Our hospital group disinfects empty wards between patients with hand-carried UV lamps, which is slow and exposes staff.
We want a mobile UV disinfection robot that our own technical workshop can build and keep running.

1. Twenty a year. Materials and bought parts at most US$1,500 each, with no money for tooling.
2. It uses the germicidal tubes that we stock: T8, 30 W, G13 caps, 26 mm across, 894.6 mm between cap faces. Light all round: 10 mJ/cm² at 0.8 m from its axis within a minute.
3. No trailing cord. 12 V supply on board, 160 W drawn with the lamps lit, one hour lit per charge.
4. Driven by phone from outside the room: 20 m in a minute, up 1:12 ramps, over 5 mm sills, and able to turn round in a bay 900 mm wide.
5. Within 600 x 600 mm on the floor and 1,800 mm high. At most 50 kg, for two people to lift.
6. It must not tip when leaned 10 degrees in any direction, even with its service door open. In the van, with its base held, a strap pulls its top straight forwards or backwards with 100 N.
7. The lamps go out if anybody moves nearby, or at a stop button. No single failed switch may keep them lit. No driving or lighting while on charge.
8. No finger (12 mm probe) may reach live parts. Metal round mains wiring is earthed.
9. One person changes the battery in 15 minutes without touching the lamps.
10. Staff must recognise the machine from across a ward, by a mark that survives daily wiping with disinfectant.
11. Our workshop saws, drills, turns, mills, bends and welds. Local firms do casting, moulding, sheet work, extrusion, machining, metal spinning, coating and circuit boards.

## Design

**What the tubes and the floor ask for**

The tube settles the proportions. It is 895 mm long and must shine all round, so it stands upright above everything else. At 30 W a tube, four take 120 W; with losses in the electronics that is about the 160 W allowed. Four give some 48 W of UV-C, and I estimate 0.4 mW/cm² at 0.8 m after shading. That makes 10 mJ/cm² in 25 s, still to be measured.

A tall, light tower wants a low, heavy base. I budget 40 kg, but adding up the pieces gives nearer 45.7 kg, so I calculate with 45.7 kg, or 448 N. I estimate the centre of gravity 386 mm up and 116 mm behind the drive axle.

**Three contacts with the floor**

Two driven wheels and one castor always touch the floor without springs, and they turn on the spot. Four wheels would widen the base, but would need suspension at a sill. With the axle 150 mm ahead of the box's centre, the farthest corner swings at 395 mm, so the robot turns in 790 mm.

I put the 186 mm wheels outside the box. Tucked underneath, they would push its floor from 152 mm to above 186 mm and raise the battery too. Outside, the axle ends are 544 mm apart, within the 600.

On three wheels alone, a bump could throw the tower over. So four feet of frame tube hang 16 mm above the floor, two under the rear corners and two on arms in front, with plastic caps to spare the floor. The front ones reach 119 mm ahead of the axle: at the bottom of a ramp that takes 119 / 12 = 10 mm, which still leaves room for a 5 mm sill.

The ramp takes 448 × 0.083 = 37 N, plus about 13 N of rolling drag: 50 × 0.093 / 2 = 2.3 N m a wheel. The worst sill case is reversing, with the castor first. It carries 215 N and needs a push of 104 N, or 4.8 N m a wheel. A 12 V wiper gear motor gives 3 N m rated, 8 N m peak and 45 rpm, which is 26 m a minute. Hub motors with encoders would steer more precisely, but the operator drives by eye and the cost limit favours wiper motors.

A wiper motor's shaft isn't meant to carry a vehicle. Each wheel therefore runs on its own C45 stub axle in two 6903 bearings. With 142 N on the wheel, the outer bearing sees 142 × 33.5 / 14 = 340 N. A sideways skid at half that load adds 71 × 93 / 14 = 472 N; the sum, 812 N, is still well within a 6903's static rating of about 2.5 kN. The motor's 10 mm shaft enters the axle's hollow end and drives it through a 4 mm spring pin. A turned 6061 housing holds the bearings. Its three M6 screws pass through a 4 mm drive plate into the motor, so one set clamps all three.

**Box and frame**

At twenty a year, a frame of sawn 20 x 20 x 1.5 mm S235 tube, MIG welded, needs only a jig. A folded sheet box would save welding, but the wheels, castor and tower all load it at points, and each would need its own stiffener. Aluminium profile needs a bracket at every joint. With a frame inside, the skins can be thin laser-cut DC01, and only the front one is folded: 1 mm at the front and sides, 1.5 mm for deck, back and door. All are powder coated against disinfectant. Tapping screws hold them, except the door, which has hinges and a lock.

The mark and the air inlet become one feature: a virus 137 mm across, cut through the front sheet. It can't peel as a sticker would. Fingers fit through it, so the electrics shelf, 2 mm aluminium 5052, turns up at the front into a guard with two slots 8 mm wide. The guard is 212 mm high and ends 7 mm below the top rail; at 170 mm it would leave 49 mm, and a finger could hook over its edge. The door has two similar slots as the outlet.

**Tower**

One central column is the obvious support. A 60 mm column would shade each tube over about 33 degrees; four 25 mm posts between the tubes shade about 17 degrees twice and 7 degrees twice, so light slightly favours the column. Bending decides against it: its foot would put 100 × 0.93 = 93 N m into the middle of a thin plate, while posts on a 224 mm circle spread that close to the plate's support. The upper lamp cords run inside them. With 100 N at the top and its ends held stiffly, each post takes 25 × 0.901 / 2 = 11.3 N m. That is 15 MPa in the 25 x 2 mm tube and about 56 MPa at the thread relief of its end plug.

The tower's plates are aluminium 5052, because in steel, 3 mm thick, they would add 1.3 and 1.5 kg, high up. The lower one is spun, so that its rim covers the joint below. The upper one stays flat and laser cut, because a spun cover hides its edge. The plates stand 911 mm apart, which leaves a tube 1.4 mm of end play between its holders. The lower plate and the cover reach 52 mm beyond the tubes, so a tall flat obstacle can't touch the glass.

Between box and tower stands a welded steel collar, 100 mm between its rings, with four windows. Sensors on the box itself would need holes in every skin. Here four motion sensors look out on the diagonals, and the lamp cables and junction box share the space. The collar costs about 112 mm of height, which the limit allows.

**Power and the two ways to put the lamps out**

A sealed 12 V 35 Ah battery holds 420 Wh when drained slowly. Emptied within an hour it gives about 60 percent of that, some 250 Wh, which still covers an hour at 160 W. It lies low, with its poles toward the door, in a drawer that also carries the main fuse and one half of the battery's connector. A 500 W inverter feeds two ordinary twin ballasts, which cost less than special 12 V lamp drivers.

The stop button cuts the drive relay, the lamp contactor and the inverter's remote input. The arming switch is in series with the last two, so either cut darkens the lamps. The button itself has two contacts in series, because a single one that stuck would leave the lamps to the arming switch and the motion sensors. The motion sensors act through the control board. A charger's plug locks out drives and lamps through its third pin.

Motor leads enter the floor through glands. Two nine-core lamp cables pass the deck in wide grommets, large enough for their plugs. That leaves 23 mm beside a cable, room for a finger, so split rubber bushes fill them. Earth wires join shelf, floor, deck, door and both tower plates.

**Building and service**

The frame is welded, drilled on its outer faces and coated. Then come the feet's caps, castor, drives and wheels, the drawer wired on the bench, the wired shelf, back, deck, collar and tower, whose cables get their bushes before it is let down. The side and front sheets follow, and the tubes last. To change the battery, you open the door, pull one plug, undo two M6 screws and slide the drawer out; strap and leads come off on the bench.

**Check against the brief**

1. Cost: not costed; the parts list has to be priced, and the spinner asked whether he has formers for the two dishes. Wiper motors, mains ballasts, laser-cut skins and the absence of dies serve it.
2. Tube fit: met, 1.4 mm of play. Dose: to be tested.
3. 12 V, one hour: met by calculation with a sound battery, about 250 Wh for 160 Wh. Power drawn: about 160 W by estimate, to be measured; if it is more, inverter or ballasts must give way to less wasteful ones.
4. Phone control: to be tested through walls; the Bluetooth module sits in the open collar, outside the steel box. Speed on the level: met, 26 m a minute. Ramp: met, 2.3 of the rated 3 N m on a steady climb; starting there at 0.4 m/s² takes 3.2 N m for about a second, within the 8 N m peak. Sill: to be tested; it takes 4.8 of the 8 N m peak, but the drives trip after 1 s above 5 A, so it must be crossed briskly. Turning: met, 790 mm; the feet stay inside the circle of the box's corners.
5. Size: met, 544 x 491 x 1,635 mm with the feet. Mass: about 46 kg by estimate without brakes, to be weighed with them.
6. Lean: to be tested; I estimate 11 degrees with the door open on the wheels alone, which is a thin margin; on that side a foot touches the floor at about 4 degrees and widens the base. Strap pull: not shown. Where the 3 mm plates give, a post takes up to 25 × 0.901 = 22.5 N m, or 113 MPa at the relief, against about 115 MPa for 6061 beside a weld. Posts and plates have to be worked out together, the plates stiffened if need be, and then tested.
7. Lamp cuts and charging lockout: provided, but a single failure can still defeat the motion cut; to be tested from outside the room. If one contact of the stop button sticks, the other still puts the lamps out. A dead motion sensor or a hung control board could keep them lit: a second sensor for each quarter and a watchdog must be added, and aren't in the model yet.
8. Fingers: to be tested. The 8 mm slots stop the probe, as do the 7 mm above the guard and the bushes in the deck's grommets. With these gaps closed, cooling has to be tested too. Earthing: provided, to be measured.
9. Battery change: to be timed. The battery alone weighs 10.8 kg.
10. Mark: wiping can't remove it, as it is cut through the steel; whether staff recognise it across a ward is to be tested.
11. Making: met; the workshop saws, turns and welds, and local firms cut, fold, spin, coat and make the boards.

Weak spots: a push of about 22 N at the very top starts to tip the robot (448 × 0.08 / 1.63), so people must move it by the box. A bump can do it too; the feet then catch the robot, but I estimate that about 40 N, straight back, takes it right over. That stays open: rear feet that reach farther back have to be worked out, and the buyer asked what push it must stand. There is no brake; the worm gears hold it on level floors. On a ramp it may creep once power is cut, so each wheel needs a spring-applied brake for at least 37 × 0.093 / 2 = 1.7 N m, at some cost and mass. The stop button's head stands in the UV-C, which attacks plastic, so it is aluminium; the plastic body under it and the main switch's plastic cap and key will need inspection.

Open points, not yet in the model that follows:
- Brakes: holding on a ramp is missed without them. Their place on motor or axle, their release and their current have to be worked out, and this holds up the robot's release.
- Motion cut: a second sensor for each quarter and a watchdog for the control board have to be added.
- Strap pull: posts and tower plates have to be worked out together, and stiffened if need be.
- Feet: the rear ones have to reach farther back, as far as the push that the buyer names demands.

design.py (build123d, millimetres) builds the pieces and their assembly, and ends with product, the parts list, where each made piece names the folder of its shop programs. Its other words: bodies: what moves as one, the first standing still; joins: how the copies of a body hold; joints: a tree, each at 0 in the pose drawn; after: joints that move first; holds_by: the pair that keeps a setting, or hand, or load; stops: copies that meet at the end of a range; rolls: how it runs on the floor; cables: drawn only; order: each copy with the way it comes from, and how far; show: about six seconds of the product at work; along: threaded on before the wire is fixed; slings: cloth or cord fast to two bodies; yearly: how many are made in a year; spec: the ratings, loads, sizes and flows of such a product; drives: what moves each axis. Part 1 of 3:

FILE: design.py
"""UV-C disinfection robot: a steel box on two driven wheels and a castor, carrying a tower of four germicidal tubes."""
import math

from build123d import *


UP = (Align.CENTER, Align.CENTER, Align.MIN)
DOWN = (Align.CENTER, Align.CENTER, Align.MAX)
SIDES = (-1, 1)
AXES = (0, 90, 180, 270)
DIAGONALS = (45, 135, 225, 315)

# Holes
CLEAR = {2: 2.2, 3: 3.4, 4: 4.5, 5: 5.5, 6: 6.6, 8: 9, 12: 12.2, 16: 16.5}
PITCH = {2: 0.4, 3: 0.5, 4: 0.7, 5: 0.8, 6: 1, 12: 1.75}
RIVET_HOLE = 4.2
SCREW_HOLE, SCREW_SLOT = 5, 9  # in sheets that lie on the welded frame, for tapping screws
PILOT = 3.3  # for tapping screws 4.2
VENT = 3
CLINCH_HOLE = {4: 5.4, 6: 8.7}  # self-clinching nuts
STANDOFF_HOLE = {3: 4.2, 4: 7.1, 6: 8.7}
STUD_HOLE = 4
RIVET_NUT_HOLE, RIVET_NUT_ROOM = 9, 14  # for its shank, and round its head
GLAND_D, GLAND_HOLE, GLAND_WIRES = 16, 16.3, 4  # cable gland M16 x 1.5
GROMMET, WIDE_GROMMET, GROMMET_T = (20, 15, 25), (40, 32, 48), 2.2  # hole, bore and lip; a lamp plug passes the wide one

# Frame of square tube
TUBE, TUBE_WALL, TUBE_R = 20, 1.5, 3
FRAME = 386
HALF = FRAME / 2
RAIL = HALF - TUBE / 2  # centre line of the outer rails
SPAN = FRAME - 2 * TUBE
FRAME_Z = 132
UPRIGHT_L = 412
FLOOR_Z = FRAME_Z + TUBE
TOP_RAIL_Z = FLOOR_Z + UPRIGHT_L
DECK_Z = TOP_RAIL_Z + TUBE
MID_Z = FLOOR_Z + UPRIGHT_L / 2
CROSS_Y = 75  # members under battery and above castor
TIP_X, TIP_ARM_L, TIP_GAP, TIP_CAP_T, TIP_PLUG_L = 150, 76, 16, 4, 10  # anti-tip feet; the gap clears a sill of 5 and a ramp of 1:12
TIP_LEG_L = FRAME_Z - TIP_GAP - TIP_CAP_T
SHELF_Z = 345
BEARER_X = RAIL - TUBE
SCREW_Y = 150  # deck and shelf screws
SIDE_SCREWS = (-170, 0, 170)  # from the middle of an upright
REAR_SCREWS = (-150, -50, 50, 150)
EDGE_SCREW_Y, LOW_SCREW_Z = 60, 170

# Box
SKIN_T, SHEET_T = 1, 1.5
PANEL_Z = 162
PANEL_H = DECK_Z - PANEL_Z
SIDE_L = FRAME - 4
RETURN, CORNER_PLAY = 21, 0.4  # the front panel's flanges round the corners
HEM_R, HEM_L, HEM_W = 0.5, 9, 380
PAN_H, PAN_NOTCH = 26, 21.5  # floor pan
FLOOR_TOP = FLOOR_Z + SHEET_T
DECK_TOP = DECK_Z + SHEET_T
BOX = FRAME + 2 * SKIN_T
INLET_Z, INLET_D, INLET_STEM = 439, 84, 5  # air inlet, cut in the shape of a virus
INLET_SPIKES = ((0, 62, 13), (22.5, 52, 12))  # first angle, radius and knob of the long and the short spikes
INLET_COUNT, INLET_R = 8, 1.5

# Back of the box
REAR_Z = 134
REAR_FACE = HALF + SHEET_T
HINGE_X, HINGE_ZS = -145, (215, 440)
HINGE_L, HINGE_W, HINGE_T, KNUCKLE, HINGE_PIN = 75, 50, 1.5, 6.8, 3.8
HINGE_HOLES = ((12.4, -28), (16.4, 0), (12.4, 28))
DOOR_GAP = 1.5
DOOR_X0, DOOR_X1, DOOR_Z0, DOOR_Z1 = HINGE_X + DOOR_GAP / 2, 170, 154, 500
GRILLE_W, GRILLE_SLOT, GRILLE_PITCH = 160, 8, 12  # two air slots in door and guard; they stop a finger
DOOR_GRILLE, GUARD_GRILLE_Z = (-32, 353), 433
LOCK_X, LOCK_Z, LOCK_D, LOCK_FLAT, LOCK_L, CAM_L = 146, 300, 19, 16, 22.2, 35
DOOR_SWING = 100
CHECK_X, CHECK_Y, CHECK_Z, CHECK_W, CHECK_T, CHECK_TAIL, WASHER_T = 25, 158, 325, 20, 1.2, 12, 0.8  # webbing that checks the door
CONTROL_Z = 534
METER_X, CHARGE_X, CHARGE_FUSE_X = -30, 40, 100
METER_D, CHARGE_D, CHARGE_FUSE_D = 29, 24, 12
METER_DEEP, CHARGE_DEEP, CHARGE_FUSE_DEEP = 28, 26, 30
PANEL_PLAY = 0.3

# Wheels and drive
WHEEL_D, WHEEL_W, RIM_D, TRACK = 186, 40, 148, 472
AXLE_Y, AXLE_Z = -150, WHEEL_D / 2
PLATE_T = 4
DRIVE_PLATE_R, DRIVE_PLATE_H, DRIVE_PLATE_BORE = 35, 57, 30
LOCATOR_PITCH = 50  # two rivets place each drive plate on its rail for welding
MOTOR_PCD, MOTOR_BOLTS = 51, (90, 210, 330)  # wiper motor, three M6
GEARBOX_D, BOSS_L, WORM_DEPTH, WORM_DROP = 70, 18, 31, 28
CAN_D, CAN_FROM, CAN_L = 60, 45, 95
LID_SCREW_R = 37  # screws of the gearbox's lid
MOTOR_SHAFT = 10
SPADES = ((28, 8), (28, -8))  # behind the axle, one above and one below its level
SPADE_TIP = 72  # inboard of the mounting face
BEARING_BORE, BEARING_D, BEARING_W = 17, 30, 7  # 6903
SEAT_D = BEARING_D - 0.01  # M7
SLEEVE_D, SLEEVE_BORE, SLEEVE_L = 20, 17.1, 7
HOUSING_X = HALF + PLATE_T
FLANGE_D, FLANGE_T, BARREL_D, HOUSING_L = 64, 6, 38, 27
SPIGOT_D, SPIGOT_L, THROAT_D, SEAT_Z = 29.6, 3.5, 26, 2
CLIP_Z, CLIP_D, CLIP_W = SEAT_Z + 2 * BEARING_W + SLEEVE_L, 31.4, 1.3  # groove for DIN 472 30 x 1.2
AXLE_X = HOUSING_X + SEAT_Z  # the axle's shoulder
COUPLER_D, COUPLER_L, COUPLER_DEPTH = 20, 20, 19
COUPLER_PIN_Z = -13  # a spring pin through coupler and motor shaft
JOURNAL_D, JOURNAL_L = BEARING_BORE + 0.01, 27  # k6
STUB_D, AXLE_L, STUB_THREAD, STUB_CHAMFER = 12, 73, 21, 1.2
HUB_X = AXLE_X + 2 * (BEARING_W + SLEEVE_L)
HUB_D, HUB_L = 32, 26
PIN_D, PIN_L, PIN_Z = 4, 24, 32
LEAD_IN = 0.5

# Castor: top plate 100 x 85 with holes at 80 x 60
CASTOR_Y, CASTOR_D, CASTOR_W, CASTOR_H, TRAIL = 130, 100, 32, 128, 38
CASTOR_HOLES = (80, 60)
CASTOR_PLATE = (120, 118)
SOCKET_HOLE = 22  # a socket reaches the castor bolts through the floor

# Battery (size U1), on its side in a drawer with its poles toward the door
BATTERY = (195, 130, 160)
BATTERY_Y = -100
TRAY_T, TRAY_W, TRAY_L, TRAY_H, LIP_H, TRAY_WINDOW = 2, 236, 170, 24, 14, (120, 110)
TRAY_FRONT, TRAY_REAR, TRAY_TOP = BATTERY_Y - TRAY_L / 2, BATTERY_Y + TRAY_L / 2, FLOOR_TOP + TRAY_T
TONGUE_W, HANDLE_Y, HANDLE_H, HANDLE_SLOT, HANDLE_Z = 120, 168, 55, (90, 24), 32
GUIDE_D, GUIDE_L, GUIDE_X, GUIDE_Z = 6, 20, 107, 168  # pins that hold the drawer's front down
TRAY_SCREW_AT = (50, 54)  # close to a cross rail
PAD_T, PAD_W, PAD_X = 3, 25, 80
BATTERY_Z = TRAY_TOP + PAD_T
POLE_X, POLE_Y, POLE_D, POLE_H = 70, 45, 16, 4
LUG_T, LUG_L, EARTH_LUG_L = 1, 26, 18
BOOT_T, BOOT_H, BOOT_L = 2, 13, 32
STRAP_L, STRAP_W, STRAP_T, STRAP_Z = 230, 25, 4, BATTERY_Z + BATTERY[1]
ROD_X, ROD_L, ROD_FOOT = 104.5, 150, 20  # the nuts draw the strap onto any case from 120 to 133 wide
FUSE_AT, FUSE_EARS, FUSE_STUDS, FUSE_H = (26, 35), 60, 30, 22
CONNECTOR, CONNECTOR_AT, CONNECTOR_HOLES, CONNECTOR_POLES, CONNECTOR_LAP = (37, 48, 16), (-16, 70), 19, 16, 15  # SB50
GLAND_AT = (140, 25)

# Shelf and what it carries
SHELF_T, SHELF_W, SHELF_FRONT, SHELF_REAR, GUARD_H = 2, 344, -170, 172, 212  # no finger passes between guard and top rail
SHELF_TOP = SHELF_Z + SHELF_T
RISER, MOTOR_RISER = (135, 156), 56  # grommets for the battery's leads, and on each side of the driver
EAR_T, WELL = 2, 6  # bare terminals lie at the bottom of wells
INVERTER, INVERTER_AT, INVERTER_HOLES, INVERTER_POST = (100, 200, 55), (110, -40), (76, 214), 38
CONTACTOR, CONTACTOR_Z, CONTACTOR_HOLES, CONTACTOR_ENTRY = (45, 58, 57), 470, 60, 17
BALLAST, BALLAST_ATS, BALLAST_HOLES, BALLAST_ENDS, BALLAST_POST = (40, 150, 30), ((-146, -38), (-104, -38)), 198, 82, 16
BLOCK, BLOCK_AT, BLOCK_HOLES, BLOCK_ROW = (80, 54, 24), (101, 115), 94, 18
BLOCK_WAYS, BLOCK_FEED, BLOCK_BUS = (-30, -16, -2, 12), 30, range(-30, 31, 12)
RELAY, RELAY_AT, RELAY_HOLE, RELAY_PIN, RELAY_POST = (28, 28, 26), (30, 108), 22, 8, 36
DRIVER, DRIVER_AT, DRIVER_HOLES, DRIVER_WAY, DRIVER_ROW, DRIVER_POST = (84, 62), (-10, -105), (76, 54), 7.6, 24, 14
BOARD, BOARD_AT, BOARD_HOLES, BOARD_T, BOARD_HOLE = (130, 100), (-12, 10), (120, 90), 1.6, 3.2
BOARD_Z, BOARD_R, BOARD_SIDE, BOARD_BACK = SHELF_Z + 10, 3, 59, 43
BOARD_SOCKETS = {  # place and turn
    **{name: (-BOARD_SIDE, y, 90) for name, y in (("driver", -26), ("drive coil", -7), ("contactor", 10), ("stop", 27))},
    **{name: (BOARD_SIDE, y, 90) for name, y in (("arm", -33), ("sensor 1", -22), ("sensor 2", -10), ("sensor 3", 2), ("sensor 4", 14), ("radio", 29))},
    **{name: (x, BOARD_BACK, 0) for name, x in (("inverter", 17), ("charger", 30), ("supply", 44))},
}
SOCKET_BRACKET, SOCKET_BRACKET_AT, SOCKET_BRACKET_HOLE = (82, 32, 80), (-113, 100), 22
LAMP_SOCKET_PITCH, LAMP_SOCKET_Z, LAMP_SOCKET_D, LAMP_SOCKET_DEEP, PLUG_H = 42, 405, 21, 22, 45

# Earth studs
SHELF_EARTH, UNDER_EARTH, FLOOR_EARTH, DECK_EARTH, DOOR_EARTH, TOWER_EARTH = (-40, -152), (-132, 24), (-132, 100), (-116, -152), (-125, 320), (0, 0)

# On the deck
MAIN_AT, MAIN_D, MAIN_DEEP, MAIN_STUD = (152, 154), 22, 48, 9
STOP_AT, STOP_D, STOP_DEEP = (-150, 150), 22, 47  # behind the collar
WIDE_GROMMET_X = 42
RADIO_AT, RADIO_EARS, RADIO_H = (0, 50), 58, 14

# Collar
DISC_D, FOOT_T = 340, 3
COLLAR_D, WEB_T, WEB_H, WEB_ANGLE = 310, 2, 100, 56
TAB_ANGLE, TAB_H, TAB_PLAY = 8, 2.5, 0.2  # a tab at each end of a web locates it in the rings
COLLAR_PCD = 280
COLLAR_BOLT = (121, 70)  # in the windows, beside the sensors
SPACER_D = 30
FOOT_Z = DECK_TOP + PLATE_T
FOOT_BORE = 190
WEB_Z = FOOT_Z + FOOT_T
RING_Z = WEB_Z + WEB_H
RING_D, RING_BORE, RING_T, LOBE_D = 320, 296, 5, 26
SENSOR_R, SENSOR_Z, SENSOR_WINDOW, SENSOR_HOLES = 128, 32, 23.6, 28.5  # HC-SR501
BRACKET_W, BRACKET_H, BRACKET_FOOT, BRACKET_T, BRACKET_HOLES = 40, 48, 30, 2, (21, 11)

# Tower
DISC_T, DISC_RIM, DISC_R = 3, 13, 6
LOWER_TOP = RING_Z + RING_T + DISC_T
TOWER_TURN = 12  # posts and tubes stand turned against the box
POST_ANGLES, LAMP_ANGLES = [a + TOWER_TURN for a in AXES], [a + TOWER_TURN for a in DIAGONALS]
POST_D, POST_WALL, POST_R = 25, 2, 112
LAMP_D, LAMP_L, LAMP_R, CAP_L = 26, 894.6, 105, 14  # T8 tube
G13_SPACING, G13_PIN, G13_L = 12.7, 2.4, 7  # G13 cap
HOLDER_D, HOLDER_T, HOLDER_H, HOLDER_TAIL, HOLDER_DEEP, HOLDER_HOLES = 56, 3, 7.5, 24, 12, 42
HOLDER_HOLE = HOLDER_TAIL + 0.5
CONTACT_L, CONTACT_T = 3, 0.3
HOLDER_CAP_D, HOLDER_CAP_DEEP, CORD_DROP, CORD_REACH = 29, 16, 10, 22  # cap over the terminals, with a cord grip at its side
CORD_D, TRUNK_D = 5, 9  # two cores to a holder, nine from a plug
JUNCTION_D, JUNCTION_H, JUNCTION_WALL, JUNCTION_GRIP, JUNCTION_EARS, TRUNK_X, POST_CORD_DROP = 100, 40, 2, 10, 116, 34, 25
TOWER_H = 911  # leaves a tube 1.4 of end play between its holders
UPPER_Z = LOWER_TOP + TOWER_H
PLUG_FLANGE, PLUG_SHANK, PLUG_SHANK_D = 5, 12, POST_D - 2 * POST_WALL - 0.4
NIPPLE_D, NIPPLE_PITCH, NIPPLE_L, NIPPLE_BORE, NIPPLE_CHAMFER = 16, 1, 9, 11, 0.7  # M16 x 1
RELIEF_D, RELIEF_L = 14.5, 2
TOOTHED_T, POST_NUT_H, BUSH_BORE = 1.2, 4, 9.5
POST_L = TOWER_H - 2 * PLUG_FLANGE
COVER_T, COVER_H, COVER_R = 1.5, 20, 3
COVER_SCREW_R = 60
UPPER_D = DISC_D - 2 * COVER_T - 2  # inside the cover
ARM_R, ARM_ANGLE, ARM_D, ARM_DEEP, ARM_SPADES = 137, -4, 12, 28, 10


def polar(radius, angle):
    return radius * math.cos(math.radians(angle)), radius * math.sin(math.radians(angle))


def turned(x, y, angle):
    point = Vector(x, y).rotate(Axis.Z, angle)
    return point.X, point.Y


def grid(centre, pitch):
    return [(centre[0] + i * pitch[0] / 2, centre[1] + j * pitch[1] / 2) for i in SIDES for j in SIDES]


def pair(centre, dx, dy):
    return [(centre[0] + s * dx / 2, centre[1] + s * dy / 2) for s in SIDES]


MOTOR_HOLES = [polar(MOTOR_PCD / 2, a) for a in MOTOR_BOLTS]
CASTOR_BOLTS = grid((0, CASTOR_Y), CASTOR_HOLES)
TIP_FEET = [*pair((0, TUBE / 2 - HALF - TIP_ARM_L), 2 * TIP_X, 0), *pair((0, RAIL), 2 * RAIL, 0)]  # front, then rear
RODS = pair((0, BATTERY_Y), 2 * ROD_X, 0)
TRAY_SCREWS = pair((0, TRAY_SCREW_AT[1]), 2 * TRAY_SCREW_AT[0], 0)
GUIDES = pair((0, GUIDE_Z), 2 * GUIDE_X, 0)
FUSE_SCREWS = pair(FUSE_AT, 0, FUSE_EARS)
CONNECTOR_SCREWS = pair(CONNECTOR_AT, CONNECTOR_HOLES, 0)
GLANDS = pair((0, GLAND_AT[1]), 2 * GLAND_AT[0], 0)
MOTOR_RISERS = pair((DRIVER_AT[0], DRIVER_AT[1] + DRIVER_ROW), 2 * MOTOR_RISER, 0)
SHELF_GROMMETS = [*MOTOR_RISERS, RISER]
SHELF_SCREWS = grid((0, 0), (2 * BEARER_X, 2 * SCREW_Y))
SHELF_NUTS = [*grid(INVERTER_AT, INVERTER_HOLES), *(p for c in BALLAST_ATS for p in pair(c, 0, BALLAST_HOLES)), *pair(BLOCK_AT, BLOCK_HOLES, 0), (RELAY_AT[0], RELAY_AT[1] + RELAY_HOLE),
              *pair((SOCKET_BRACKET_AT[0], SOCKET_BRACKET_AT[1] + SOCKET_BRACKET_HOLE), LAMP_SOCKET_PITCH, 0)]
GUARD_NUTS = pair((INVERTER_AT[0], CONTACTOR_Z), CONTACTOR_HOLES, 0)
BOARD_SCREWS = [*grid((0, 0), BOARD_HOLES), *pair((0, 0), 0, BOARD_HOLES[1])]
SHELF_STANDOFFS = [*((BOARD_AT[0] + x, BOARD_AT[1] + y) for x, y in BOARD_SCREWS), *grid(DRIVER_AT, DRIVER_HOLES)]
DECK_SCREW_YS = (-SCREW_Y, 0, SCREW_Y)
DECK_SCREWS = [(s * RAIL, y) for s in SIDES for y in DECK_SCREW_YS]
RADIO_SCREWS = pair(RADIO_AT, RADIO_EARS, 0)
WIDE_GROMMETS = pair((0, 0), 2 * WIDE_GROMMET_X, 0)
COLLAR_BOLTS = grid((0, 0), (2 * COLLAR_BOLT[0], 2 * COLLAR_BOLT[1]))
BRACKET_SCREWS = [turned(SENSOR_R - BRACKET_HOLES[0], s * BRACKET_HOLES[1], a) for a in DIAGONALS for s in SIDES]
TOWER_SCREWS = [polar(COLLAR_PCD / 2, a) for a in POST_ANGLES]
POSTS = [polar(POST_R, a) for a in POST_ANGLES]
LAMPS = [polar(LAMP_R, a) for a in LAMP_ANGLES]
HOLDER_SCREWS = [turned(LAMP_R, s * HOLDER_HOLES / 2, a) for a in LAMP_ANGLES for s in SIDES]
JUNCTION_SCREWS = [polar(s * JUNCTION_EARS / 2, (POST_ANGLES[0] + LAMP_ANGLES[0]) / 2) for s in SIDES]
TRUNKS = pair((0, 0), 2 * TRUNK_X, 0)
COVER_SCREWS = [polar(COVER_SCREW_R, a) for a in AXES]
ARM_AT = polar(ARM_R, ARM_ANGLE)
LOCATORS = pair((0, FRAME_Z + TUBE / 2 - AXLE_Z), LOCATOR_PITCH, 0)
EDGE_SCREWS = [(s * EDGE_SCREW_Y, z) for z in (LOW_SCREW_Z, TOP_RAIL_Z + TUBE / 2) for s in SIDES]
UPRIGHT_SCREW_ZS = [MID_Z + z for z in SIDE_SCREWS]
BACK_SCREWS = [(s * RAIL, MID_Z + z) for s in SIDES for z in REAR_SCREWS]
LEAF_RIVETS = {s: [(HINGE_X + s * dx, z + dz) for z in HINGE_ZS for dx, dz in HINGE_HOLES] for s in SIDES}


# Sketches and features that several pieces share

def holes(points, d):
    """Round holes, as a sketch."""
    with BuildSketch() as sketch:
        with Locations(*points):
            Circle(d / 2)
    return sketch.sketch


def channel(width, height, t, r):
    """The section of a bent U, outside sizes, its underside on the x axis."""
    with BuildSketch() as sketch:
        with Locations((0, height)):
            RectangleRounded(width, 2 * height, r + t)
            RectangleRounded(width - 2 * t, 2 * (height - t), r, mode=Mode.SUBTRACT)
        Rectangle(width, height, align=(Align.CENTER, Align.MIN), mode=Mode.INTERSECT)
    return sketch.sketch


def angle(foot, height, t, r):
    """The section of a bent L, its outside corner at the origin."""
    with BuildSketch() as sketch:
        with Locations((foot, 0)):
            add(channel(2 * foot, height, t, r))
        Rectangle(foot, height, align=(Align.MIN, Align.MIN), mode=Mode.INTERSECT)
    return sketch.sketch


def outline(*points):
    """A closed polygon, as a sketch."""
    with BuildSketch() as sketch:
        with BuildLine():
            Polyline(*points, close=True)
        make_face()
    return sketch.sketch


def grille():
    with BuildSketch() as sketch:
        with Locations(*pair((0, 0), 0, GRILLE_PITCH)):
            SlotOverall(GRILLE_W, GRILLE_SLOT)
    return sketch.sketch


def round_part(*points):
    """A profile of (radius, z), revolved about Z."""
    with BuildPart() as part:
        with BuildSketch(Plane.XZ):
            add(outline(*points))
        revolve(axis=Axis.Z)
    return part.part


def hexagon(flats, height, z=0):
    with BuildPart() as part:
        with BuildSketch(Plane.XY.offset(z)):
            RegularPolygon(flats / 2, 6, major_radius=False)
        extrude(amount=height)
    return part.part


def square_tube(length, *rows):
    """Frame tube along Z. Each row is (wall, diameter, places along the tube): holes through that one wall."""
    with BuildPart() as tube:
        with BuildSketch():
            RectangleRounded(TUBE, TUBE, TUBE_R)
            RectangleRounded(TUBE - 2 * TUBE_WALL, TUBE - 2 * TUBE_WALL, TUBE_R - TUBE_WALL, mode=Mode.SUBTRACT)
        extrude(amount=length / 2, both=True)
        for wall, d, places in rows:
            with Locations(*[Plane((0, 0, z), z_dir=wall).location for z in places]):
                Cylinder(d / 2, TUBE, align=UP, mode=Mode.SUBTRACT)
    return tube.part


# Frame

BASE_RAIL_HOLES = [((1, 0, 0), RIVET_HOLE, [x - AXLE_Y for x, _ in LOCATORS])]
CROSS_RAIL_HOLES = [((0, -1, 0), VENT, (0,))]
SIDE_HOLES = [((1, 0, 0), PILOT, SIDE_SCREWS)]
REAR_HOLES = [*SIDE_HOLES, ((0, 1, 0), PILOT, REAR_SCREWS)]
TOP_RAIL_HOLES = [((0, 1, 0), PILOT, DECK_SCREW_YS), ((1, 0, 0), PILOT, (-EDGE_SCREW_Y, EDGE_SCREW_Y))]
SHELF_BEARER_HOLES = [((0, 1, 0), PILOT, (-SCREW_Y, SCREW_Y))]
TOWER_BEARER_HOLES = [((0, 1, 0), RIVET_NUT_HOLE, (-COLLAR_BOLT[0], COLLAR_BOLT[0]))]


def make_base_rail():
    return square_tube(FRAME, *BASE_RAIL_HOLES)


def make_cross_rail():
    return square_tube(SPAN, *CROSS_RAIL_HOLES)


def make_front_upright():
    return square_tube(UPRIGHT_L, *SIDE_HOLES)


def make_rear_upright():
    return square_tube(UPRIGHT_L, *REAR_HOLES)


def make_top_rail():
    return square_tube(FRAME, *TOP_RAIL_HOLES)


def make_shelf_bearer():
    return square_tube(FRAME, *SHELF_BEARER_HOLES)


def make_tower_bearer():
    return square_tube(SPAN, *TOWER_BEARER_HOLES)


def make_tip_arm():
    return square_tube(TIP_ARM_L)


def make_tip_leg():
    return square_tube(TIP_LEG_L)


def make_castor_plate():
    with BuildPart() as plate:
        with BuildSketch():
            RectangleRounded(*CASTOR_PLATE, 6)
            add(holes(grid((0, 0), CASTOR_HOLES), CLEAR[8]), mode=Mode.SUBTRACT)
        extrude(amount=PLATE_T)
    return plate.part


def make_drive_plate():
    with BuildPart() as plate:
        with BuildSketch() as sketch:
            Circle(DRIVE_PLATE_R)
            Rectangle(2 * DRIVE_PLATE_R, DRIVE_PLATE_H, align=(Align.CENTER, Align.MIN))
            fillet(sketch.vertices().group_by(Axis.Y)[-1], 3)
            Circle(DRIVE_PLATE_BORE / 2, mode=Mode.SUBTRACT)
            add(holes(MOTOR_HOLES, CLEAR[6]), mode=Mode.SUBTRACT)
            add(holes(LOCATORS, RIVET_HOLE), mode=Mode.SUBTRACT)
        extrude(amount=PLATE_T)
    return plate.part


def make_floor_pan():
    wing = FRAME - 2 * PAN_NOTCH
    with BuildPart() as pan:
        with BuildSketch(Plane.XZ):  # the floor with its side flanges
            add(channel(FRAME, PAN_H, SHEET_T, SHEET_T))
        extrude(amount=wing / 2, both=True)
        with BuildSketch(Plane.YZ):  # front flange; the back stays flat for the battery's drawer to slide over
            with Locations((-HALF, 0)):
                add(angle(FRAME, PAN_H, SHEET_T, SHEET_T))
        extrude(amount=wing / 2, both=True)
        with BuildSketch():
            add(holes(TRAY_SCREWS, CLINCH_HOLE[6]))
            add(holes(GLANDS, GLAND_HOLE))
            add(holes([FLOOR_EARTH], STUD_HOLE))
            add(holes(CASTOR_BOLTS, SOCKET_HOLE))
        extrude(amount=SHEET_T, mode=Mode.SUBTRACT)
        with BuildSketch(Plane.YZ):
            add(holes(pair((0, LOW_SCREW_Z - FLOOR_Z), 2 * EDGE_SCREW_Y, 0), PILOT))
        extrude(amount=HALF, both=True, mode=Mode.SUBTRACT)
        with BuildSketch(Plane.XZ):
            add(holes([(x, z - FLOOR_Z) for x, z in GUIDES], GUIDE_D))
        extrude(amount=HALF, mode=Mode.SUBTRACT)
    return pan.part


# Box

def make_front_panel():
    """Lies in XY with its lower edge on the x axis; +Z is outside."""
    fold = HEM_R + SKIN_T
    with BuildPart() as panel:
        with BuildSketch(Plane((0, fold, SKIN_T), x_dir=(1, 0, 0), z_dir=(0, 1, 0))):
            add(channel(BOX + 2 * (SKIN_T + CORNER_PLAY), RETURN, SKIN_T, SKIN_T))
        extrude(amount=PANEL_H - fold)
        with BuildSketch(Plane.YZ):  # the hem along the lower edge
            with Locations((fold, fold)):
                Circle(fold)
                Circle(HEM_R, mode=Mode.SUBTRACT)
                Rectangle(2 * fold, 2 * fold, align=(Align.MIN, Align.CENTER), mode=Mode.SUBTRACT)
            with Locations((fold, 2 * fold)):
                Rectangle(HEM_L, SKIN_T, align=(Align.MIN, Align.MAX))
        extrude(amount=HEM_W / 2, both=True)
        with BuildSketch(Plane.XY.shift_origin((0, INLET_Z - PANEL_Z, 0))) as inlet:
            Circle(INLET_D / 2)
            for first, reach, knob in INLET_SPIKES:
                with PolarLocations(reach, INLET_COUNT, first):
                    Circle(knob / 2)
                    Rectangle(reach, INLET_STEM, align=(Align.MAX, Align.CENTER))
            fillet(inlet.vertices().filter_by(lambda v: abs(math.hypot(v.X, v.Y) - INLET_D / 2) < 0.01), INLET_R)
        extrude(amount=SKIN_T, mode=Mode.SUBTRACT)
        with BuildSketch(Plane.YZ):
            add(holes([(z - PANEL_Z, -TUBE / 2) for z in UPRIGHT_SCREW_ZS], SCREW_HOLE))
        extrude(amount=BOX, both=True, mode=Mode.SUBTRACT)
    return panel.part


def make_side_panel():
    screws = [*EDGE_SCREWS, *((s * RAIL, z) for s in SIDES for z in UPRIGHT_SCREW_ZS)]
    with BuildPart() as panel:
        with BuildSketch():
            with Locations((0, PANEL_H / 2)):
                RectangleRounded(SIDE_L, PANEL_H, 1)
            add(holes([(y, z - PANEL_Z) for y, z in screws], SCREW_HOLE), mode=Mode.SUBTRACT)
        extrude(amount=SKIN_T)
    return panel.part


def door_outline(gap):
    with BuildSketch() as sketch:
        with Locations(((DOOR_X0 + DOOR_X1) / 2, (DOOR_Z0 + DOOR_Z1) / 2)):
            RectangleRounded(DOOR_X1 - DOOR_X0 + 2 * gap, DOOR_Z1 - DOOR_Z0 + 2 * gap, 6 + gap)
    return sketch.sketch


def make_rear_panel():
    with BuildPart() as panel:
        with BuildSketch():
            with Locations((0, (DECK_Z - REAR_Z) / 2)):
                RectangleRounded(BOX, DECK_Z - REAR_Z, 1.5)
            with Locations((0, -REAR_Z)):
                add(door_outline(DOOR_GAP), mode=Mode.SUBTRACT)
                add(holes(BACK_SCREWS, SCREW_HOLE), mode=Mode.SUBTRACT)
                add(holes(LEAF_RIVETS[-1], RIVET_HOLE), mode=Mode.SUBTRACT)
                for x, d in ((METER_X, METER_D), (CHARGE_X, CHARGE_D), (CHARGE_FUSE_X, CHARGE_FUSE_D)):
                    add(holes([(x, CONTROL_Z)], d + PANEL_PLAY), mode=Mode.SUBTRACT)
        extrude(amount=SHEET_T)
    return panel.part


def double_d(d, flats):
    with BuildSketch() as sketch:
        Circle(d / 2)
        Rectangle(d, flats, mode=Mode.INTERSECT)
    return sketch.sketch


def make_door():
    with BuildPart() as door:
        with BuildSketch():
            with Locations((0, -DOOR_Z0)):
                add(door_outline(0))
                add(holes(LEAF_RIVETS[1], RIVET_HOLE), mode=Mode.SUBTRACT)
                add(holes([DOOR_EARTH, (CHECK_X, CHECK_Z)], STUD_HOLE), mode=Mode.SUBTRACT)
                with Locations(DOOR_GRILLE):  # air outlet
                    add(grille(), mode=Mode.SUBTRACT)
                with Locations((LOCK_X, LOCK_Z)):
                    add(double_d(LOCK_D + PANEL_PLAY, LOCK_FLAT + PANEL_PLAY), mode=Mode.SUBTRACT)
        extrude(amount=SHEET_T)
    return door.part


def make_deck():
    with BuildPart() as deck:
        with BuildSketch():
            RectangleRounded(BOX, BOX, 2)
            add(holes(DECK_SCREWS, SCREW_HOLE), mode=Mode.SUBTRACT)
            add(holes(COLLAR_BOLTS, RIVET_NUT_ROOM), mode=Mode.SUBTRACT)
            add(holes([DECK_EARTH], STUD_HOLE), mode=Mode.SUBTRACT)
            add(holes([(0, 0)], GROMMET[0]), mode=Mode.SUBTRACT)
            add(holes(WIDE_GROMMETS, WIDE_GROMMET[0]), mode=Mode.SUBTRACT)
            add(holes([STOP_AT], STOP_D + PANEL_PLAY), mode=Mode.SUBTRACT)
            add(holes([MAIN_AT], MAIN_D + PANEL_PLAY), mode=Mode.SUBTRACT)
            add(holes(RADIO_SCREWS, PILOT), mode=Mode.SUBTRACT)
        extrude(amount=SHEET_T)
    return deck.part


def make_battery_tray():
    """A drawer. The battery lies between its front flange and two lips; its tongue carries main fuse and connector, and ends in a handle."""
    t, relief = TRAY_T, 3 * TRAY_T
    flange_at = lambda y: Plane((0, y, 0), x_dir=(0, -1, 0), z_dir=(-1, 0, 0))
    with BuildPart() as tray:
        with BuildSketch(Plane.YZ):
            with Locations((TRAY_FRONT, 0)):
                add(angle(TRAY_L / 2, TRAY_H, t, t))
        with BuildSketch(flange_at(TRAY_REAR)):
            add(angle(TRAY_L / 2, LIP_H, t, t))
        extrude(amount=TRAY_W / 2, both=True)
        with Locations((0, TRAY_REAR)):  # the lip gives way to the tongue, with a relief on each side
            Box(TONGUE_W + 2 * t, 2 * relief, LIP_H, align=UP, mode=Mode.SUBTRACT)
        with BuildSketch(flange_at(HANDLE_Y)):
            add(angle(HANDLE_Y - TRAY_REAR + relief, HANDLE_H, t, t))
        extrude(amount=TONGUE_W / 2, both=True)
        fillet(tray.edges().filter_by(Axis.Y).group_by(Axis.Z)[-1], 8)
        with BuildSketch():
            with Locations((0, BATTERY_Y)):
                RectangleRounded(*TRAY_WINDOW, 10)
            add(holes(pair((0, TRAY_REAR - relief), TONGUE_W + t, 0), t))
            add(holes(RODS, STANDOFF_HOLE[6]))
            add(holes(FUSE_SCREWS, STUD_HOLE))
            add(holes(CONNECTOR_SCREWS, 3))  # studs M3
            add(holes(TRAY_SCREWS, CLEAR[6] + 1))
        extrude(amount=t, mode=Mode.SUBTRACT)
        with BuildSketch(Plane.XZ.offset(-HANDLE_Y)):
            with Locations((0, HANDLE_Z)):
                SlotOverall(*HANDLE_SLOT)
        with BuildSketch(Plane.XZ.offset(-TRAY_FRONT - t)):
            add(holes([(x, z - FLOOR_TOP) for x, z in GUIDES], GUIDE_D + 1))
        extrude(amount=t, mode=Mode.SUBTRACT)
    return tray.part


def make_battery_pad():
    with BuildPart() as pad:
        with BuildSketch():
            RectangleRounded(PAD_W, BATTERY[2], 4)
        extrude(amount=PAD_T)
    return pad.part


def make_battery_strap():
    with BuildPart() as strap:
        with BuildSketch():
            RectangleRounded(STRAP_L, STRAP_W, 6)
            add(holes(pair((0, 0), 2 * ROD_X, 0), CLEAR[6]), mode=Mode.SUBTRACT)
        extrude(amount=STRAP_T)
    return strap.part


def make_shelf():
    """Carries the electrics; its upturned front is the finger guard behind the air inlet."""
    with BuildPart() as shelf:
        with BuildSketch(Plane.YZ):
            with Locations((SHELF_FRONT, 0)):
                add(angle(SHELF_REAR - SHELF_FRONT, GUARD_H, SHELF_T, SHELF_T))
        extrude(amount=SHELF_W / 2, both=True)
        with BuildSketch():
            with Locations(*SHELF_SCREWS):
                SlotOverall(SCREW_SLOT, SCREW_HOLE)
            add(holes(SHELF_NUTS, CLINCH_HOLE[4]))
            add(holes(SHELF_STANDOFFS, STANDOFF_HOLE[3]))
            add(holes(SHELF_GROMMETS, GROMMET[0]))
            add(holes([SHELF_EARTH, UNDER_EARTH, (CHECK_X, CHECK_Y)], STUD_HOLE))
        extrude(amount=SHELF_T, mode=Mode.SUBTRACT)
        with BuildSketch(Plane.XZ):
            with Locations((0, GUARD_GRILLE_Z - SHELF_Z)):
                add(grille())
            add(holes([(x, z - SHELF_Z) for x, z in GUARD_NUTS], CLINCH_HOLE[4]))
        extrude(amount=-SHELF_FRONT, mode=Mode.SUBTRACT)
    return shelf.part


def make_socket_bracket():
    """Holds the two lamp sockets behind the door. Its foot points to +Y."""
    width, foot, height = SOCKET_BRACKET
    with BuildPart() as bracket:
        with BuildSketch(Plane.YZ):
            add(angle(foot, height, EAR_T, EAR_T))
        extrude(amount=width / 2, both=True)
        fillet(bracket.edges().filter_by(Axis.Y).group_by(Axis.Z)[-1], 8)
        with Locations(*pair((0, SOCKET_BRACKET_HOLE), LAMP_SOCKET_PITCH, 0)):
            Hole(CLEAR[4] / 2)
        with BuildSketch(Plane.XZ):
            add(holes(pair((0, LAMP_SOCKET_Z - SHELF_TOP), LAMP_SOCKET_PITCH, 0), LAMP_SOCKET_D + PANEL_PLAY))
        extrude(amount=-EAR_T, mode=Mode.SUBTRACT)
    return bracket.part


def make_control_board():
    with BuildPart() as board:
        with BuildSketch():
            RectangleRounded(*BOARD, BOARD_R)
            add(holes(BOARD_SCREWS, BOARD_HOLE), mode=Mode.SUBTRACT)
        extrude(amount=BOARD_T)
    return board.part


# Drive: Z points outward along the axle

def make_bearing_housing():
    c = LEAD_IN
    with BuildPart() as housing:
        add(round_part(
            (THROAT_D / 2, -SPIGOT_L), (SPIGOT_D / 2 - c, -SPIGOT_L), (SPIGOT_D / 2, c - SPIGOT_L), (SPIGOT_D / 2, 0),
            (FLANGE_D / 2 - c, 0), (FLANGE_D / 2, c), (FLANGE_D / 2, FLANGE_T - c), (FLANGE_D / 2 - c, FLANGE_T),
            (BARREL_D / 2, FLANGE_T), (BARREL_D / 2, HOUSING_L - c), (BARREL_D / 2 - c, HOUSING_L),
            (SEAT_D / 2 + c, HOUSING_L), (SEAT_D / 2, HOUSING_L - c), (SEAT_D / 2, SEAT_Z), (THROAT_D / 2, SEAT_Z)))
        with Locations((0, 0, CLIP_Z)):
            Cylinder(CLIP_D / 2, CLIP_W, align=UP, mode=Mode.SUBTRACT)
        with Locations(*MOTOR_HOLES):
            Hole(CLEAR[6] / 2)
    return housing.part


def make_stub_axle():
    """Its hollow inner end is the coupler for the motor's shaft, and centres the motor while this is screwed on."""
    c, bore, floor = LEAD_IN, MOTOR_SHAFT / 2, COUPLER_DEPTH - COUPLER_L
    with BuildPart() as axle:
        add(round_part(
            (0, floor + bore / math.tan(math.radians(59))), (bore, floor), (bore, c - COUPLER_L), (bore + c, -COUPLER_L),
            (COUPLER_D / 2 - c, -COUPLER_L), (COUPLER_D / 2, c - COUPLER_L), (COUPLER_D / 2, 0),
            (JOURNAL_D / 2, 0), (JOURNAL_D / 2, JOURNAL_L - 2 * c), (JOURNAL_D / 2 - c, JOURNAL_L),
            (STUB_D / 2, JOURNAL_L), (STUB_D / 2, AXLE_L - STUB_CHAMFER), (STUB_D / 2 - STUB_CHAMFER, AXLE_L), (0, AXLE_L)))
        with Locations(Location((0, 0, PIN_Z), (90, 0, 0))):
            Cylinder(PIN_D / 2, 2 * STUB_D, mode=Mode.SUBTRACT)
        with Locations(Location((0, 0, COUPLER_PIN_Z), (0, 90, 0))):
            Cylinder(PIN_D / 2, 2 * COUPLER_D, mode=Mode.SUBTRACT)
    return axle.part


def make_axle_sleeve():
    with BuildPart() as sleeve:
        Cylinder(SLEEVE_D / 2, SLEEVE_L, align=UP)
        Hole(SLEEVE_BORE / 2)
    return sleeve.part


# Collar

def arc_band(inner, outer, sweep):
    """A piece of a ring, symmetric about the x axis."""
    with BuildSketch() as sketch:
        Circle(outer)
        Circle(inner, mode=Mode.SUBTRACT)
        add(outline((0, 0), polar(2 * outer, -sweep / 2), polar(2 * outer, sweep / 2)), mode=Mode.INTERSECT)
    return sketch.sketch


def tab_slots(outer):
    with BuildSketch() as sketch:
        with PolarLocations(0, len(AXES)):
            add(arc_band(COLLAR_D / 2 - WEB_T - TAB_PLAY, outer, TAB_ANGLE + TAB_PLAY))
    return sketch.sketch


def make_collar_web():
    with BuildPart() as web:
        extrude(arc_band(COLLAR_D / 2 - WEB_T, COLLAR_D / 2, WEB_ANGLE), WEB_H, dir=(0, 0, 1))
        with BuildSketch(Plane.XY.offset(-TAB_H)):
            add(arc_band(COLLAR_D / 2 - WEB_T, COLLAR_D / 2, TAB_ANGLE))
        extrude(amount=WEB_H + 2 * TAB_H)
    return web.part


def make_foot_ring():
    with BuildPart() as ring:
        with BuildSketch():
            Circle(DISC_D / 2)
            Circle(FOOT_BORE / 2, mode=Mode.SUBTRACT)
            add(tab_slots(COLLAR_D / 2 + TAB_PLAY), mode=Mode.SUBTRACT)
            add(holes(COLLAR_BOLTS, CLEAR[6]), mode=Mode.SUBTRACT)
            add(holes(BRACKET_SCREWS, 3), mode=Mode.SUBTRACT)  # M3
        extrude(amount=FOOT_T)
    return ring.part


def make_collar_ring():
    with BuildPart() as ring:
        with BuildSketch():
            Circle(RING_D / 2)
            Circle(RING_BORE / 2, mode=Mode.SUBTRACT)
            with PolarLocations(COLLAR_PCD / 2, len(AXES), TOWER_TURN):  # a lobe behind each post
                Circle(LOBE_D / 2)
                Rectangle(LOBE_D / 2, LOBE_D, align=(Align.MIN, Align.CENTER))
            add(tab_slots(RING_D), mode=Mode.SUBTRACT)  # open to the rim
            add(holes(TOWER_SCREWS, 5), mode=Mode.SUBTRACT)  # M5
        extrude(amount=RING_T)
    return ring.part


def make_collar_spacer():
    with BuildPart() as spacer:
        Cylinder(SPACER_D / 2, PLATE_T, align=UP)
        Hole(CLEAR[6] / 2)
    return spacer.part


def make_sensor_bracket():
    """The upright's outer face lies on x = 0, the foot points to +X."""
    with BuildPart() as bracket:
        with BuildSketch(Plane.XZ):
            add(angle(BRACKET_FOOT, BRACKET_H, BRACKET_T, BRACKET_T))
        extrude(amount=BRACKET_W / 2, both=True)
        with Locations(*pair((BRACKET_HOLES[0], 0), 0, 2 * BRACKET_HOLES[1])):
            Hole(CLEAR[3] / 2)
        with BuildSketch(Plane.YZ):
            with Locations((0, SENSOR_Z)):
                Rectangle(SENSOR_WINDOW, SENSOR_WINDOW)
            add(holes(pair((0, SENSOR_Z), SENSOR_HOLES, 0), 2))  # M2
        extrude(amount=BRACKET_T, mode=Mode.SUBTRACT)
    return bracket.part


# Tower

def dish(t, height, r):
    """A spun dish: its outer face lies on z = 0 and its rim hangs down."""
    with BuildPart() as part:
        with BuildSketch(Plane.XZ):
            add(channel(DISC_D, height, t, r), rotation=180)
            Rectangle(DISC_D, height, align=(Align.MIN, Align.MAX), mode=Mode.INTERSECT)
        revolve(axis=Axis.Z)
    return part.part


def tower_holes():
    with BuildSketch() as sketch:
        add(holes(POSTS, CLEAR[NIPPLE_D]))
        add(holes(LAMPS, HOLDER_HOLE))
        add(holes(HOLDER_SCREWS, 3))  # M3
        add(holes([TOWER_EARTH], STUD_HOLE))
    return sketch.sketch


def make_lower_plate():
    with BuildPart() as plate:
        add(dish(DISC_T, DISC_RIM, DISC_R))
        with BuildSketch():
            add(tower_holes())
            add(holes(TOWER_SCREWS, CLEAR[5]))
            add(holes([ARM_AT], CLEAR[ARM_D]))
            add(holes(JUNCTION_SCREWS, 3))  # M3
        extrude(amount=-DISC_T, mode=Mode.SUBTRACT)
    return plate.part


def make_upper_plate():
    with BuildPart() as plate:
        with BuildSketch():
            Circle(UPPER_D / 2)
            add(tower_holes(), mode=Mode.SUBTRACT)
            add(holes(COVER_SCREWS, STANDOFF_HOLE[4]), mode=Mode.SUBTRACT)
        extrude(amount=DISC_T)
    return plate.part


def make_top_cover():
    with BuildPart() as cover:
        add(dish(COVER_T, COVER_H + COVER_T, COVER_R))
        with Locations(*COVER_SCREWS):
            Hole(CLEAR[4] / 2)
    return cover.part


def make_post():
    with BuildPart() as post:
        Cylinder(POST_D / 2, POST_L, align=UP)
        Hole(POST_D / 2 - POST_WALL)
    return post.part


def make_post_plug():
    """Welded into each end of a post; the lamp leads pass through its hollow nipple, which points to +Z."""
    c, tail = LEAD_IN, -PLUG_FLANGE - PLUG_SHANK
    with BuildPart() as plug:
        add(round_part(
            (NIPPLE_BORE / 2, tail + c), (NIPPLE_BORE / 2 + c, tail), (PLUG_SHANK_D / 2 - c, tail), (PLUG_SHANK_D / 2, tail + c), (PLUG_SHANK_D / 2, -PLUG_FLANGE),
            (POST_D / 2, -PLUG_FLANGE), (POST_D / 2, 0), (RELIEF_D / 2, 0), (RELIEF_D / 2, RELIEF_L), (NIPPLE_D / 2, RELIEF_L),
            (NIPPLE_D / 2, NIPPLE_L - NIPPLE_CHAMFER), (NIPPLE_D / 2 - NIPPLE_CHAMFER, NIPPLE_L), (NIPPLE_BORE / 2 + c, NIPPLE_L), (NIPPLE_BORE / 2, NIPPLE_L - c)))
    return plug.part


# Bought: motors, wheels, castor

def gearbox(hand):
    """A wiper motor's die-cast case. Its bosses end on z = 0; the motor lies toward hand * X."""
    with BuildPart() as case:
        with Locations((0, 0, -BOSS_L)):
            Cylinder(GEARBOX_D / 2, 2 * (WORM_DEPTH - BOSS_L), align=DOWN)
            Cylinder(11, 3, align=UP)
            with Locations(*MOTOR_HOLES):
                Cone(7.5, 6, BOSS_L, align=UP)
        with Locations((0, 0, BOSS_L - 2 * WORM_DEPTH)):  # lid over the worm wheel
            Cone(GEARBOX_D / 2 - 12, GEARBOX_D / 2 - 2, 10, align=DOWN)
            with PolarLocations(LID_SCREW_R, 3, 135 * hand + 90, -270 * hand):  # its lugs, screws and the ribs behind them
                Cylinder(4.5, 9, align=UP)
                Cylinder(3, 2.5, align=DOWN)
                with Locations((-2, 0)):
                    Box(7, 2.5, 2 * (WORM_DEPTH - BOSS_L), align=UP)
        with Locations(Plane((0, -WORM_DROP, -WORM_DEPTH), z_dir=(hand, 0, 0)).location):
            with Locations((0, 0, -28)):  # tunnel of the worm
                Cylinder(11, 44, align=UP)
                add(hexagon(13, 4, -4))  # lock nut and screw that set the worm's end play
                Cylinder(4, 8, align=DOWN)
            with Locations((0, 0, 16)):  # bell with the brush plate
                Cone(11, CAN_D / 2, CAN_FROM - 21, align=UP)
            with Locations((0, 0, CAN_FROM)):
                Cylinder(CAN_D / 2, 5, align=DOWN)
        with Locations((hand * SPADES[0][0], 0, -WORM_DEPTH)):  # terminal block with two spades
            Box(12, 28, 28, align=DOWN)
        with Locations(*[(hand * x, y, -SPADE_TIP) for x, y in SPADES]):
            Cylinder(2.5, 14, align=UP)
        with Locations((0, 0, -WORM_DEPTH - 8)):
            Cylinder(MOTOR_SHAFT / 2 + 0.03, WORM_DEPTH, align=UP, mode=Mode.SUBTRACT)
        with Locations(*MOTOR_HOLES):
            Cylinder(3, 14, align=DOWN, mode=Mode.SUBTRACT)  # M6
    return case.part


def make_left_gearbox():
    return gearbox(-1)


def make_right_gearbox():
    return gearbox(1)


def make_motor_can():
    with BuildPart() as can:
        Cylinder(CAN_D / 2, CAN_L, align=UP)
        fillet(can.edges().group_by(Axis.Z)[-1], 9)
        with Locations((0, 0, CAN_L)):  # cup of the end bearing
            Cone(11, 9, 7, align=UP)
    return can.part


def make_motor_shaft():
    tip = AXLE_X - HALF - COUPLER_L + COUPLER_DEPTH - 2
    with BuildPart() as shaft:
        with Locations((0, 0, tip)):
            Cylinder(MOTOR_SHAFT / 2 - 0.01, tip + WORM_DEPTH + 7.9, align=DOWN)
            chamfer(shaft.edges().group_by(Axis.Z)[-1], LEAD_IN)
        with Locations(Location((0, 0, AXLE_X - HALF + COUPLER_PIN_Z), (0, 90, 0))):
            Cylinder(PIN_D / 2, 2 * MOTOR_SHAFT, mode=Mode.SUBTRACT)
    return shaft.part


def make_wheel_disc():
    mid, rim, hub = TRACK / 2 - HUB_X, RIM_D / 2, HUB_D / 2
    with BuildPart() as disc:
        add(round_part(
            (STUB_D / 2 + 0.03, 0), (hub, 0), (hub, mid - 4), (hub + 14, mid - 2), (rim - 10, mid - 2), (rim - 4, mid - 8), (rim - 3, mid - 18), (rim, mid - 18),
            (rim, mid - 5), (rim + 3, mid - 5), (rim + 3, mid + 5), (rim, mid + 5), (rim, mid + 18), (rim - 3, mid + 18), (rim - 4, mid + 8), (rim - 10, mid + 2), (hub + 14, mid + 2), (hub, mid + 8), (hub - 2, HUB_L), (STUB_D / 2 + 0.03, HUB_L)))
        Box(PIN_D + 0.05, PIN_L + 2, AXLE_X + PIN_Z - HUB_X + PIN_D / 2 + 0.5, align=UP, mode=Mode.SUBTRACT)  # slot for the drive pin
    return disc.part


def make_tyre():
    with BuildPart() as tyre:
        Cylinder(WHEEL_D / 2, WHEEL_W)
        fillet(tyre.edges().filter_by(GeomType.CIRCLE), 8)
        Hole(RIM_D / 2)
        Cylinder(RIM_D / 2 + 3, 10, mode=Mode.SUBTRACT)  # moulded round the rim's rib
        with BuildSketch(Plane.XZ):  # tread grooves
            with Locations(*[(WHEEL_D / 2, z) for z in (-5, 5)]):
                Rectangle(2, 2)
        revolve(axis=Axis.Z, mode=Mode.SUBTRACT)
    return tyre.part


def make_castor_top():
    with BuildPart() as top:
        with BuildSketch():
            RectangleRounded(100, 85, 7.5)
            add(holes(grid((0, 0), CASTOR_HOLES), CLEAR[8]), mode=Mode.SUBTRACT)
        extrude(amount=-3)
        add(round_part((0, -3), (23, -3), (29.5, -7.5), (6, -7.5), (6, -15.7), (9, -15.7), (6, -18.7), (0, -18.7)))  # upper ball race and king pin
    return top.part


def make_castor_fork():
    crown, axle = -13, CASTOR_D / 2 - CASTOR_H
    with BuildPart() as fork:
        with BuildSketch(Plane.YZ):
            with Locations((0, crown)):
                add(channel(49, CASTOR_H, 2.5, 3.75), rotation=180)
        extrude(amount=CASTOR_D, both=True)
        with BuildSketch(Plane.XZ):
            with Locations((TRAIL, axle)):
                Circle(13)
            with Locations((0, crown - 5)):
                Rectangle(64, 10)
            make_hull()
        extrude(amount=CASTOR_D, both=True, mode=Mode.INTERSECT)
        with Locations((0, 0, crown)):  # lower ball race
            Cone(32, 29.5, 5.4, align=UP)
            Cylinder(6.1, 30, mode=Mode.SUBTRACT)
        with Locations(Location((TRAIL, 0, axle), (90, 0, 0))):  # axle bolt and nut
            Cylinder(5, 65)
            add([hexagon(16, 6.5, 24.5), hexagon(16, 6.5, -31)])
    return fork.part


def make_castor_wheel():
    with BuildPart() as wheel:
        Cylinder(CASTOR_D / 2, CASTOR_W)
        fillet(wheel.edges().filter_by(GeomType.CIRCLE), 5)
        with Locations((0, 0, CASTOR_W / 2), (0, 0, -CASTOR_W / 2)):
            Cylinder(33, 19, mode=Mode.SUBTRACT)
        Cylinder(11, 43.6)
        Hole(5.1)
    return wheel.part


# Bought: lamps

def make_uv_tube():
    with BuildPart() as tube:
        Cylinder(LAMP_D / 2, LAMP_L - 2 * CAP_L, align=UP)
        fillet(tube.edges().filter_by(GeomType.CIRCLE), 2)
    return tube.part


def make_tube_cap():
    with BuildPart() as cap:
        Cylinder(LAMP_D / 2 - 0.5, CAP_L, align=UP)
        chamfer(cap.edges().group_by(Axis.Z)[0], 1)
        with Locations(*pair((0, 0), 0, G13_SPACING)):
            Cylinder(G13_PIN / 2, G13_L, align=DOWN)
    return cap.part


def make_lamp_holder():
    """G13 twist-lock holder: the pins slide in from +X and turn a quarter in the ring groove."""
    groove = G13_PIN + 0.02
    with BuildPart() as holder:
        add(round_part((0, -HOLDER_DEEP), (HOLDER_TAIL / 2 - 1, -HOLDER_DEEP), (HOLDER_TAIL / 2, 1 - HOLDER_DEEP), (HOLDER_TAIL / 2, 0), (HOLDER_D / 2, 0),
                       (HOLDER_D / 2, HOLDER_T - 1), (HOLDER_D / 2 - 1, HOLDER_T), (16, HOLDER_T), (15, HOLDER_H), (0, HOLDER_H)))
        with BuildSketch(Plane.XY.offset(HOLDER_H)):
            Circle((G13_SPACING + groove) / 2)
            Circle((G13_SPACING - groove) / 2, mode=Mode.SUBTRACT)
            with Locations((-G13_SPACING / 2, 0)):
                Rectangle(HOLDER_D, groove, align=(Align.MIN, Align.CENTER))
        extrude(amount=-G13_L - 0.1, mode=Mode.SUBTRACT)
        with Locations(*pair((0, 0), 0, G13_SPACING)):  # pockets of the contacts
            Box(CONTACT_L + 0.1, G13_PIN + 1, HOLDER_H, align=UP, mode=Mode.SUBTRACT)
        with Locations(*pair((0, 0), 0, HOLDER_HOLES)):
            Hole(CLEAR[3] / 2)
    return holder.part

def make_holder_contact():
    """A spring clip, a little narrower than the pin that turns into it."""
    with BuildPart() as contact:
        with BuildSketch(Plane.YZ):
            add(channel(G13_PIN - 0.2 + 2 * CONTACT_T, HOLDER_H - 1, CONTACT_T, CONTACT_T))
        extrude(amount=CONTACT_L / 2, both=True)
    return contact.part


def make_holder_cap():
    """It covers a holder's tail behind the plate; its cord grip points to +X."""
    with BuildPart() as cap:
        with Locations((0, 0, -DISC_T)):
            Cylinder(HOLDER_CAP_D / 2, HOLDER_CAP_DEEP - DISC_T, align=DOWN)
        fillet(cap.edges().group_by(Axis.Z)[0], 1)
        with Locations(Location((0, 0, -CORD_DROP), (0, 90, 0))):
            Cylinder(CORD_D / 2 + 2, CORD_REACH, align=UP)
            Cylinder(CORD_D / 2, CORD_REACH, align=UP, mode=Mode.SUBTRACT)
        Cylinder(HOLDER_TAIL / 2, HOLDER_CAP_DEEP - 2, align=DOWN, mode=Mode.SUBTRACT)
    return cap.part


def make_junction_box():
    """A cup with its rim on z = 0, and a cord grip for each cable."""
    radius = JUNCTION_D / 2
    outward = lambda turn, drop: Rot(0, 0, turn) * Location((radius, 0, DISC_T - drop), (0, 90, 0))
    cords = [*(outward(a, CORD_DROP) for a in LAMP_ANGLES), *(outward(a, POST_CORD_DROP) for a in POST_ANGLES)]
    trunks = [Location((x, y, -JUNCTION_H), (180, 0, 0)) for x, y in TRUNKS]
    with BuildPart() as box:
        Cylinder(radius, JUNCTION_H, align=DOWN)
        fillet(box.edges().group_by(Axis.Z)[0], JUNCTION_WALL)
        with BuildSketch():
            SlotCenterPoint((0, 0), JUNCTION_SCREWS[0], 10)
            add(holes(JUNCTION_SCREWS, CLEAR[3]), mode=Mode.SUBTRACT)
        extrude(amount=-DISC_T)
        for places, d in ((cords, CORD_D), (trunks, TRUNK_D)):
            with Locations(*places):
                Cylinder(d / 2 + 3, 2 * JUNCTION_GRIP)
                Cylinder(d / 2, 2 * JUNCTION_GRIP, mode=Mode.SUBTRACT)
        with Locations(outward(POST_ANGLES[1], DISC_T + LUG_T + 2.5)):  # way out for the upper plate's earth wire
            Cylinder(1.5, JUNCTION_GRIP, mode=Mode.SUBTRACT)
        Cylinder(radius - JUNCTION_WALL, JUNCTION_H - JUNCTION_WALL, align=DOWN, mode=Mode.SUBTRACT)
    return box.part


def make_nipple_bush():
    """It lines the whole bore of a post's plug."""
    length = NIPPLE_L + PLUG_FLANGE + PLUG_SHANK
    return round_part((BUSH_BORE / 2, 0.5), (BUSH_BORE / 2 + 0.3, 0.8), (7, 0.8), (7, 0), (NIPPLE_BORE / 2, 0), (NIPPLE_BORE / 2, -length), (BUSH_BORE / 2, -length))


# Bought: electrics

def make_battery():
    with BuildPart() as battery:
        Box(*BATTERY, align=UP)
        fillet(battery.edges(), 3)
        with Locations(*pair((0, POLE_Y), 2 * POLE_X, 0)):
            with Locations((0, 0, BATTERY[2] + POLE_H)):
                Cylinder(POLE_D / 2, POLE_H, align=DOWN)
                Cylinder(3, 12, align=DOWN, mode=Mode.SUBTRACT)  # M6
    return battery.part


def ring_lug(stud, wire, length):
    with BuildPart() as lug:
        with BuildSketch():
            Circle(stud)
            Rectangle(wire, length, align=(Align.CENTER, Align.MIN))
            Circle(stud / 2 + 0.2, mode=Mode.SUBTRACT)
        extrude(amount=LUG_T)
        with Locations(Location((0, length, wire / 2 + 1), (90, 0, 0))):
            Cylinder(wire / 2 + 1, length / 2, align=UP)
    return lug.part


def make_battery_lug():
    return ring_lug(6, 5, LUG_L)


def make_pole_boot():
    """A soft hood, a little tight on the pole, over bolt and lug. The pole's face lies on z = 0."""
    with BuildPart() as boot:
        with BuildSketch(Plane.XY.offset(-POLE_H)):
            Circle(POLE_D / 2 + BOOT_T)
            Rectangle(8 + 2 * BOOT_T, BOOT_L, align=(Align.CENTER, Align.MIN))
        extrude(amount=BOOT_H)
        fillet(boot.edges().group_by(Axis.Z)[-1], 1)
        with BuildSketch(Plane.XY.offset(-POLE_H)):
            Circle(POLE_D / 2 - 0.1)
            Rectangle(8, BOOT_L, align=(Align.CENTER, Align.MIN))
        extrude(amount=BOOT_H - BOOT_T + 0.5, mode=Mode.SUBTRACT)
    return boot.part


def make_battery_socket():
    """The drawer's half of the connector, open to +Y."""
    width, length, height = CONNECTOR
    with BuildPart() as socket:
        Box(*CONNECTOR, align=UP)
        fillet(socket.edges().filter_by(Axis.Y), 2)
        with Locations((0, length / 2, height / 2)):
            Box(width - 4, 2 * CONNECTOR_LAP, height - 4, mode=Mode.SUBTRACT)
        with Locations(*pair((0, 0), CONNECTOR_HOLES, 0)):
            Hole(CLEAR[3] / 2)
    return socket.part


def make_battery_plug():
    """Its shoulder lies on y = 0."""
    width, length, height = CONNECTOR
    with BuildPart() as plug:
        Box(width, length - CONNECTOR_LAP, height, align=(Align.CENTER, Align.MIN, Align.MIN))
        fillet(plug.edges().filter_by(Axis.Y), 2)
        with Locations((0, 0, height / 2)):
            Box(width - 4.1, 2 * CONNECTOR_LAP, height - 4.1)
    return plug.part


def make_earth_lug():
    return ring_lug(4, 3, EARTH_LUG_L)


def ears(points, width):
    """Mounting feet: a strip between each pair of screw holes."""
    with BuildPart() as feet:
        with BuildSketch():
            for a, b in zip(points[::2], points[1::2]):
                SlotCenterPoint(((a[0] + b[0]) / 2, (a[1] + b[1]) / 2), b, width)
            add(holes(points, CLEAR[4]), mode=Mode.SUBTRACT)
        extrude(amount=EAR_T)
    return feet.part


def make_fuse_holder():
    with BuildPart() as holder:
        add(ears(pair((0, 0), 0, FUSE_EARS), 14))
        Box(22, 46, FUSE_H + WELL, align=UP)  # with its cover on
        chamfer(holder.edges().group_by(Axis.Z)[-1], 2)
        with Locations(*[(x, y, FUSE_H) for x, y in pair((0, 0), 0, FUSE_STUDS)]):
            Cylinder(3.5, WELL, align=UP, mode=Mode.SUBTRACT)
    return holder.part
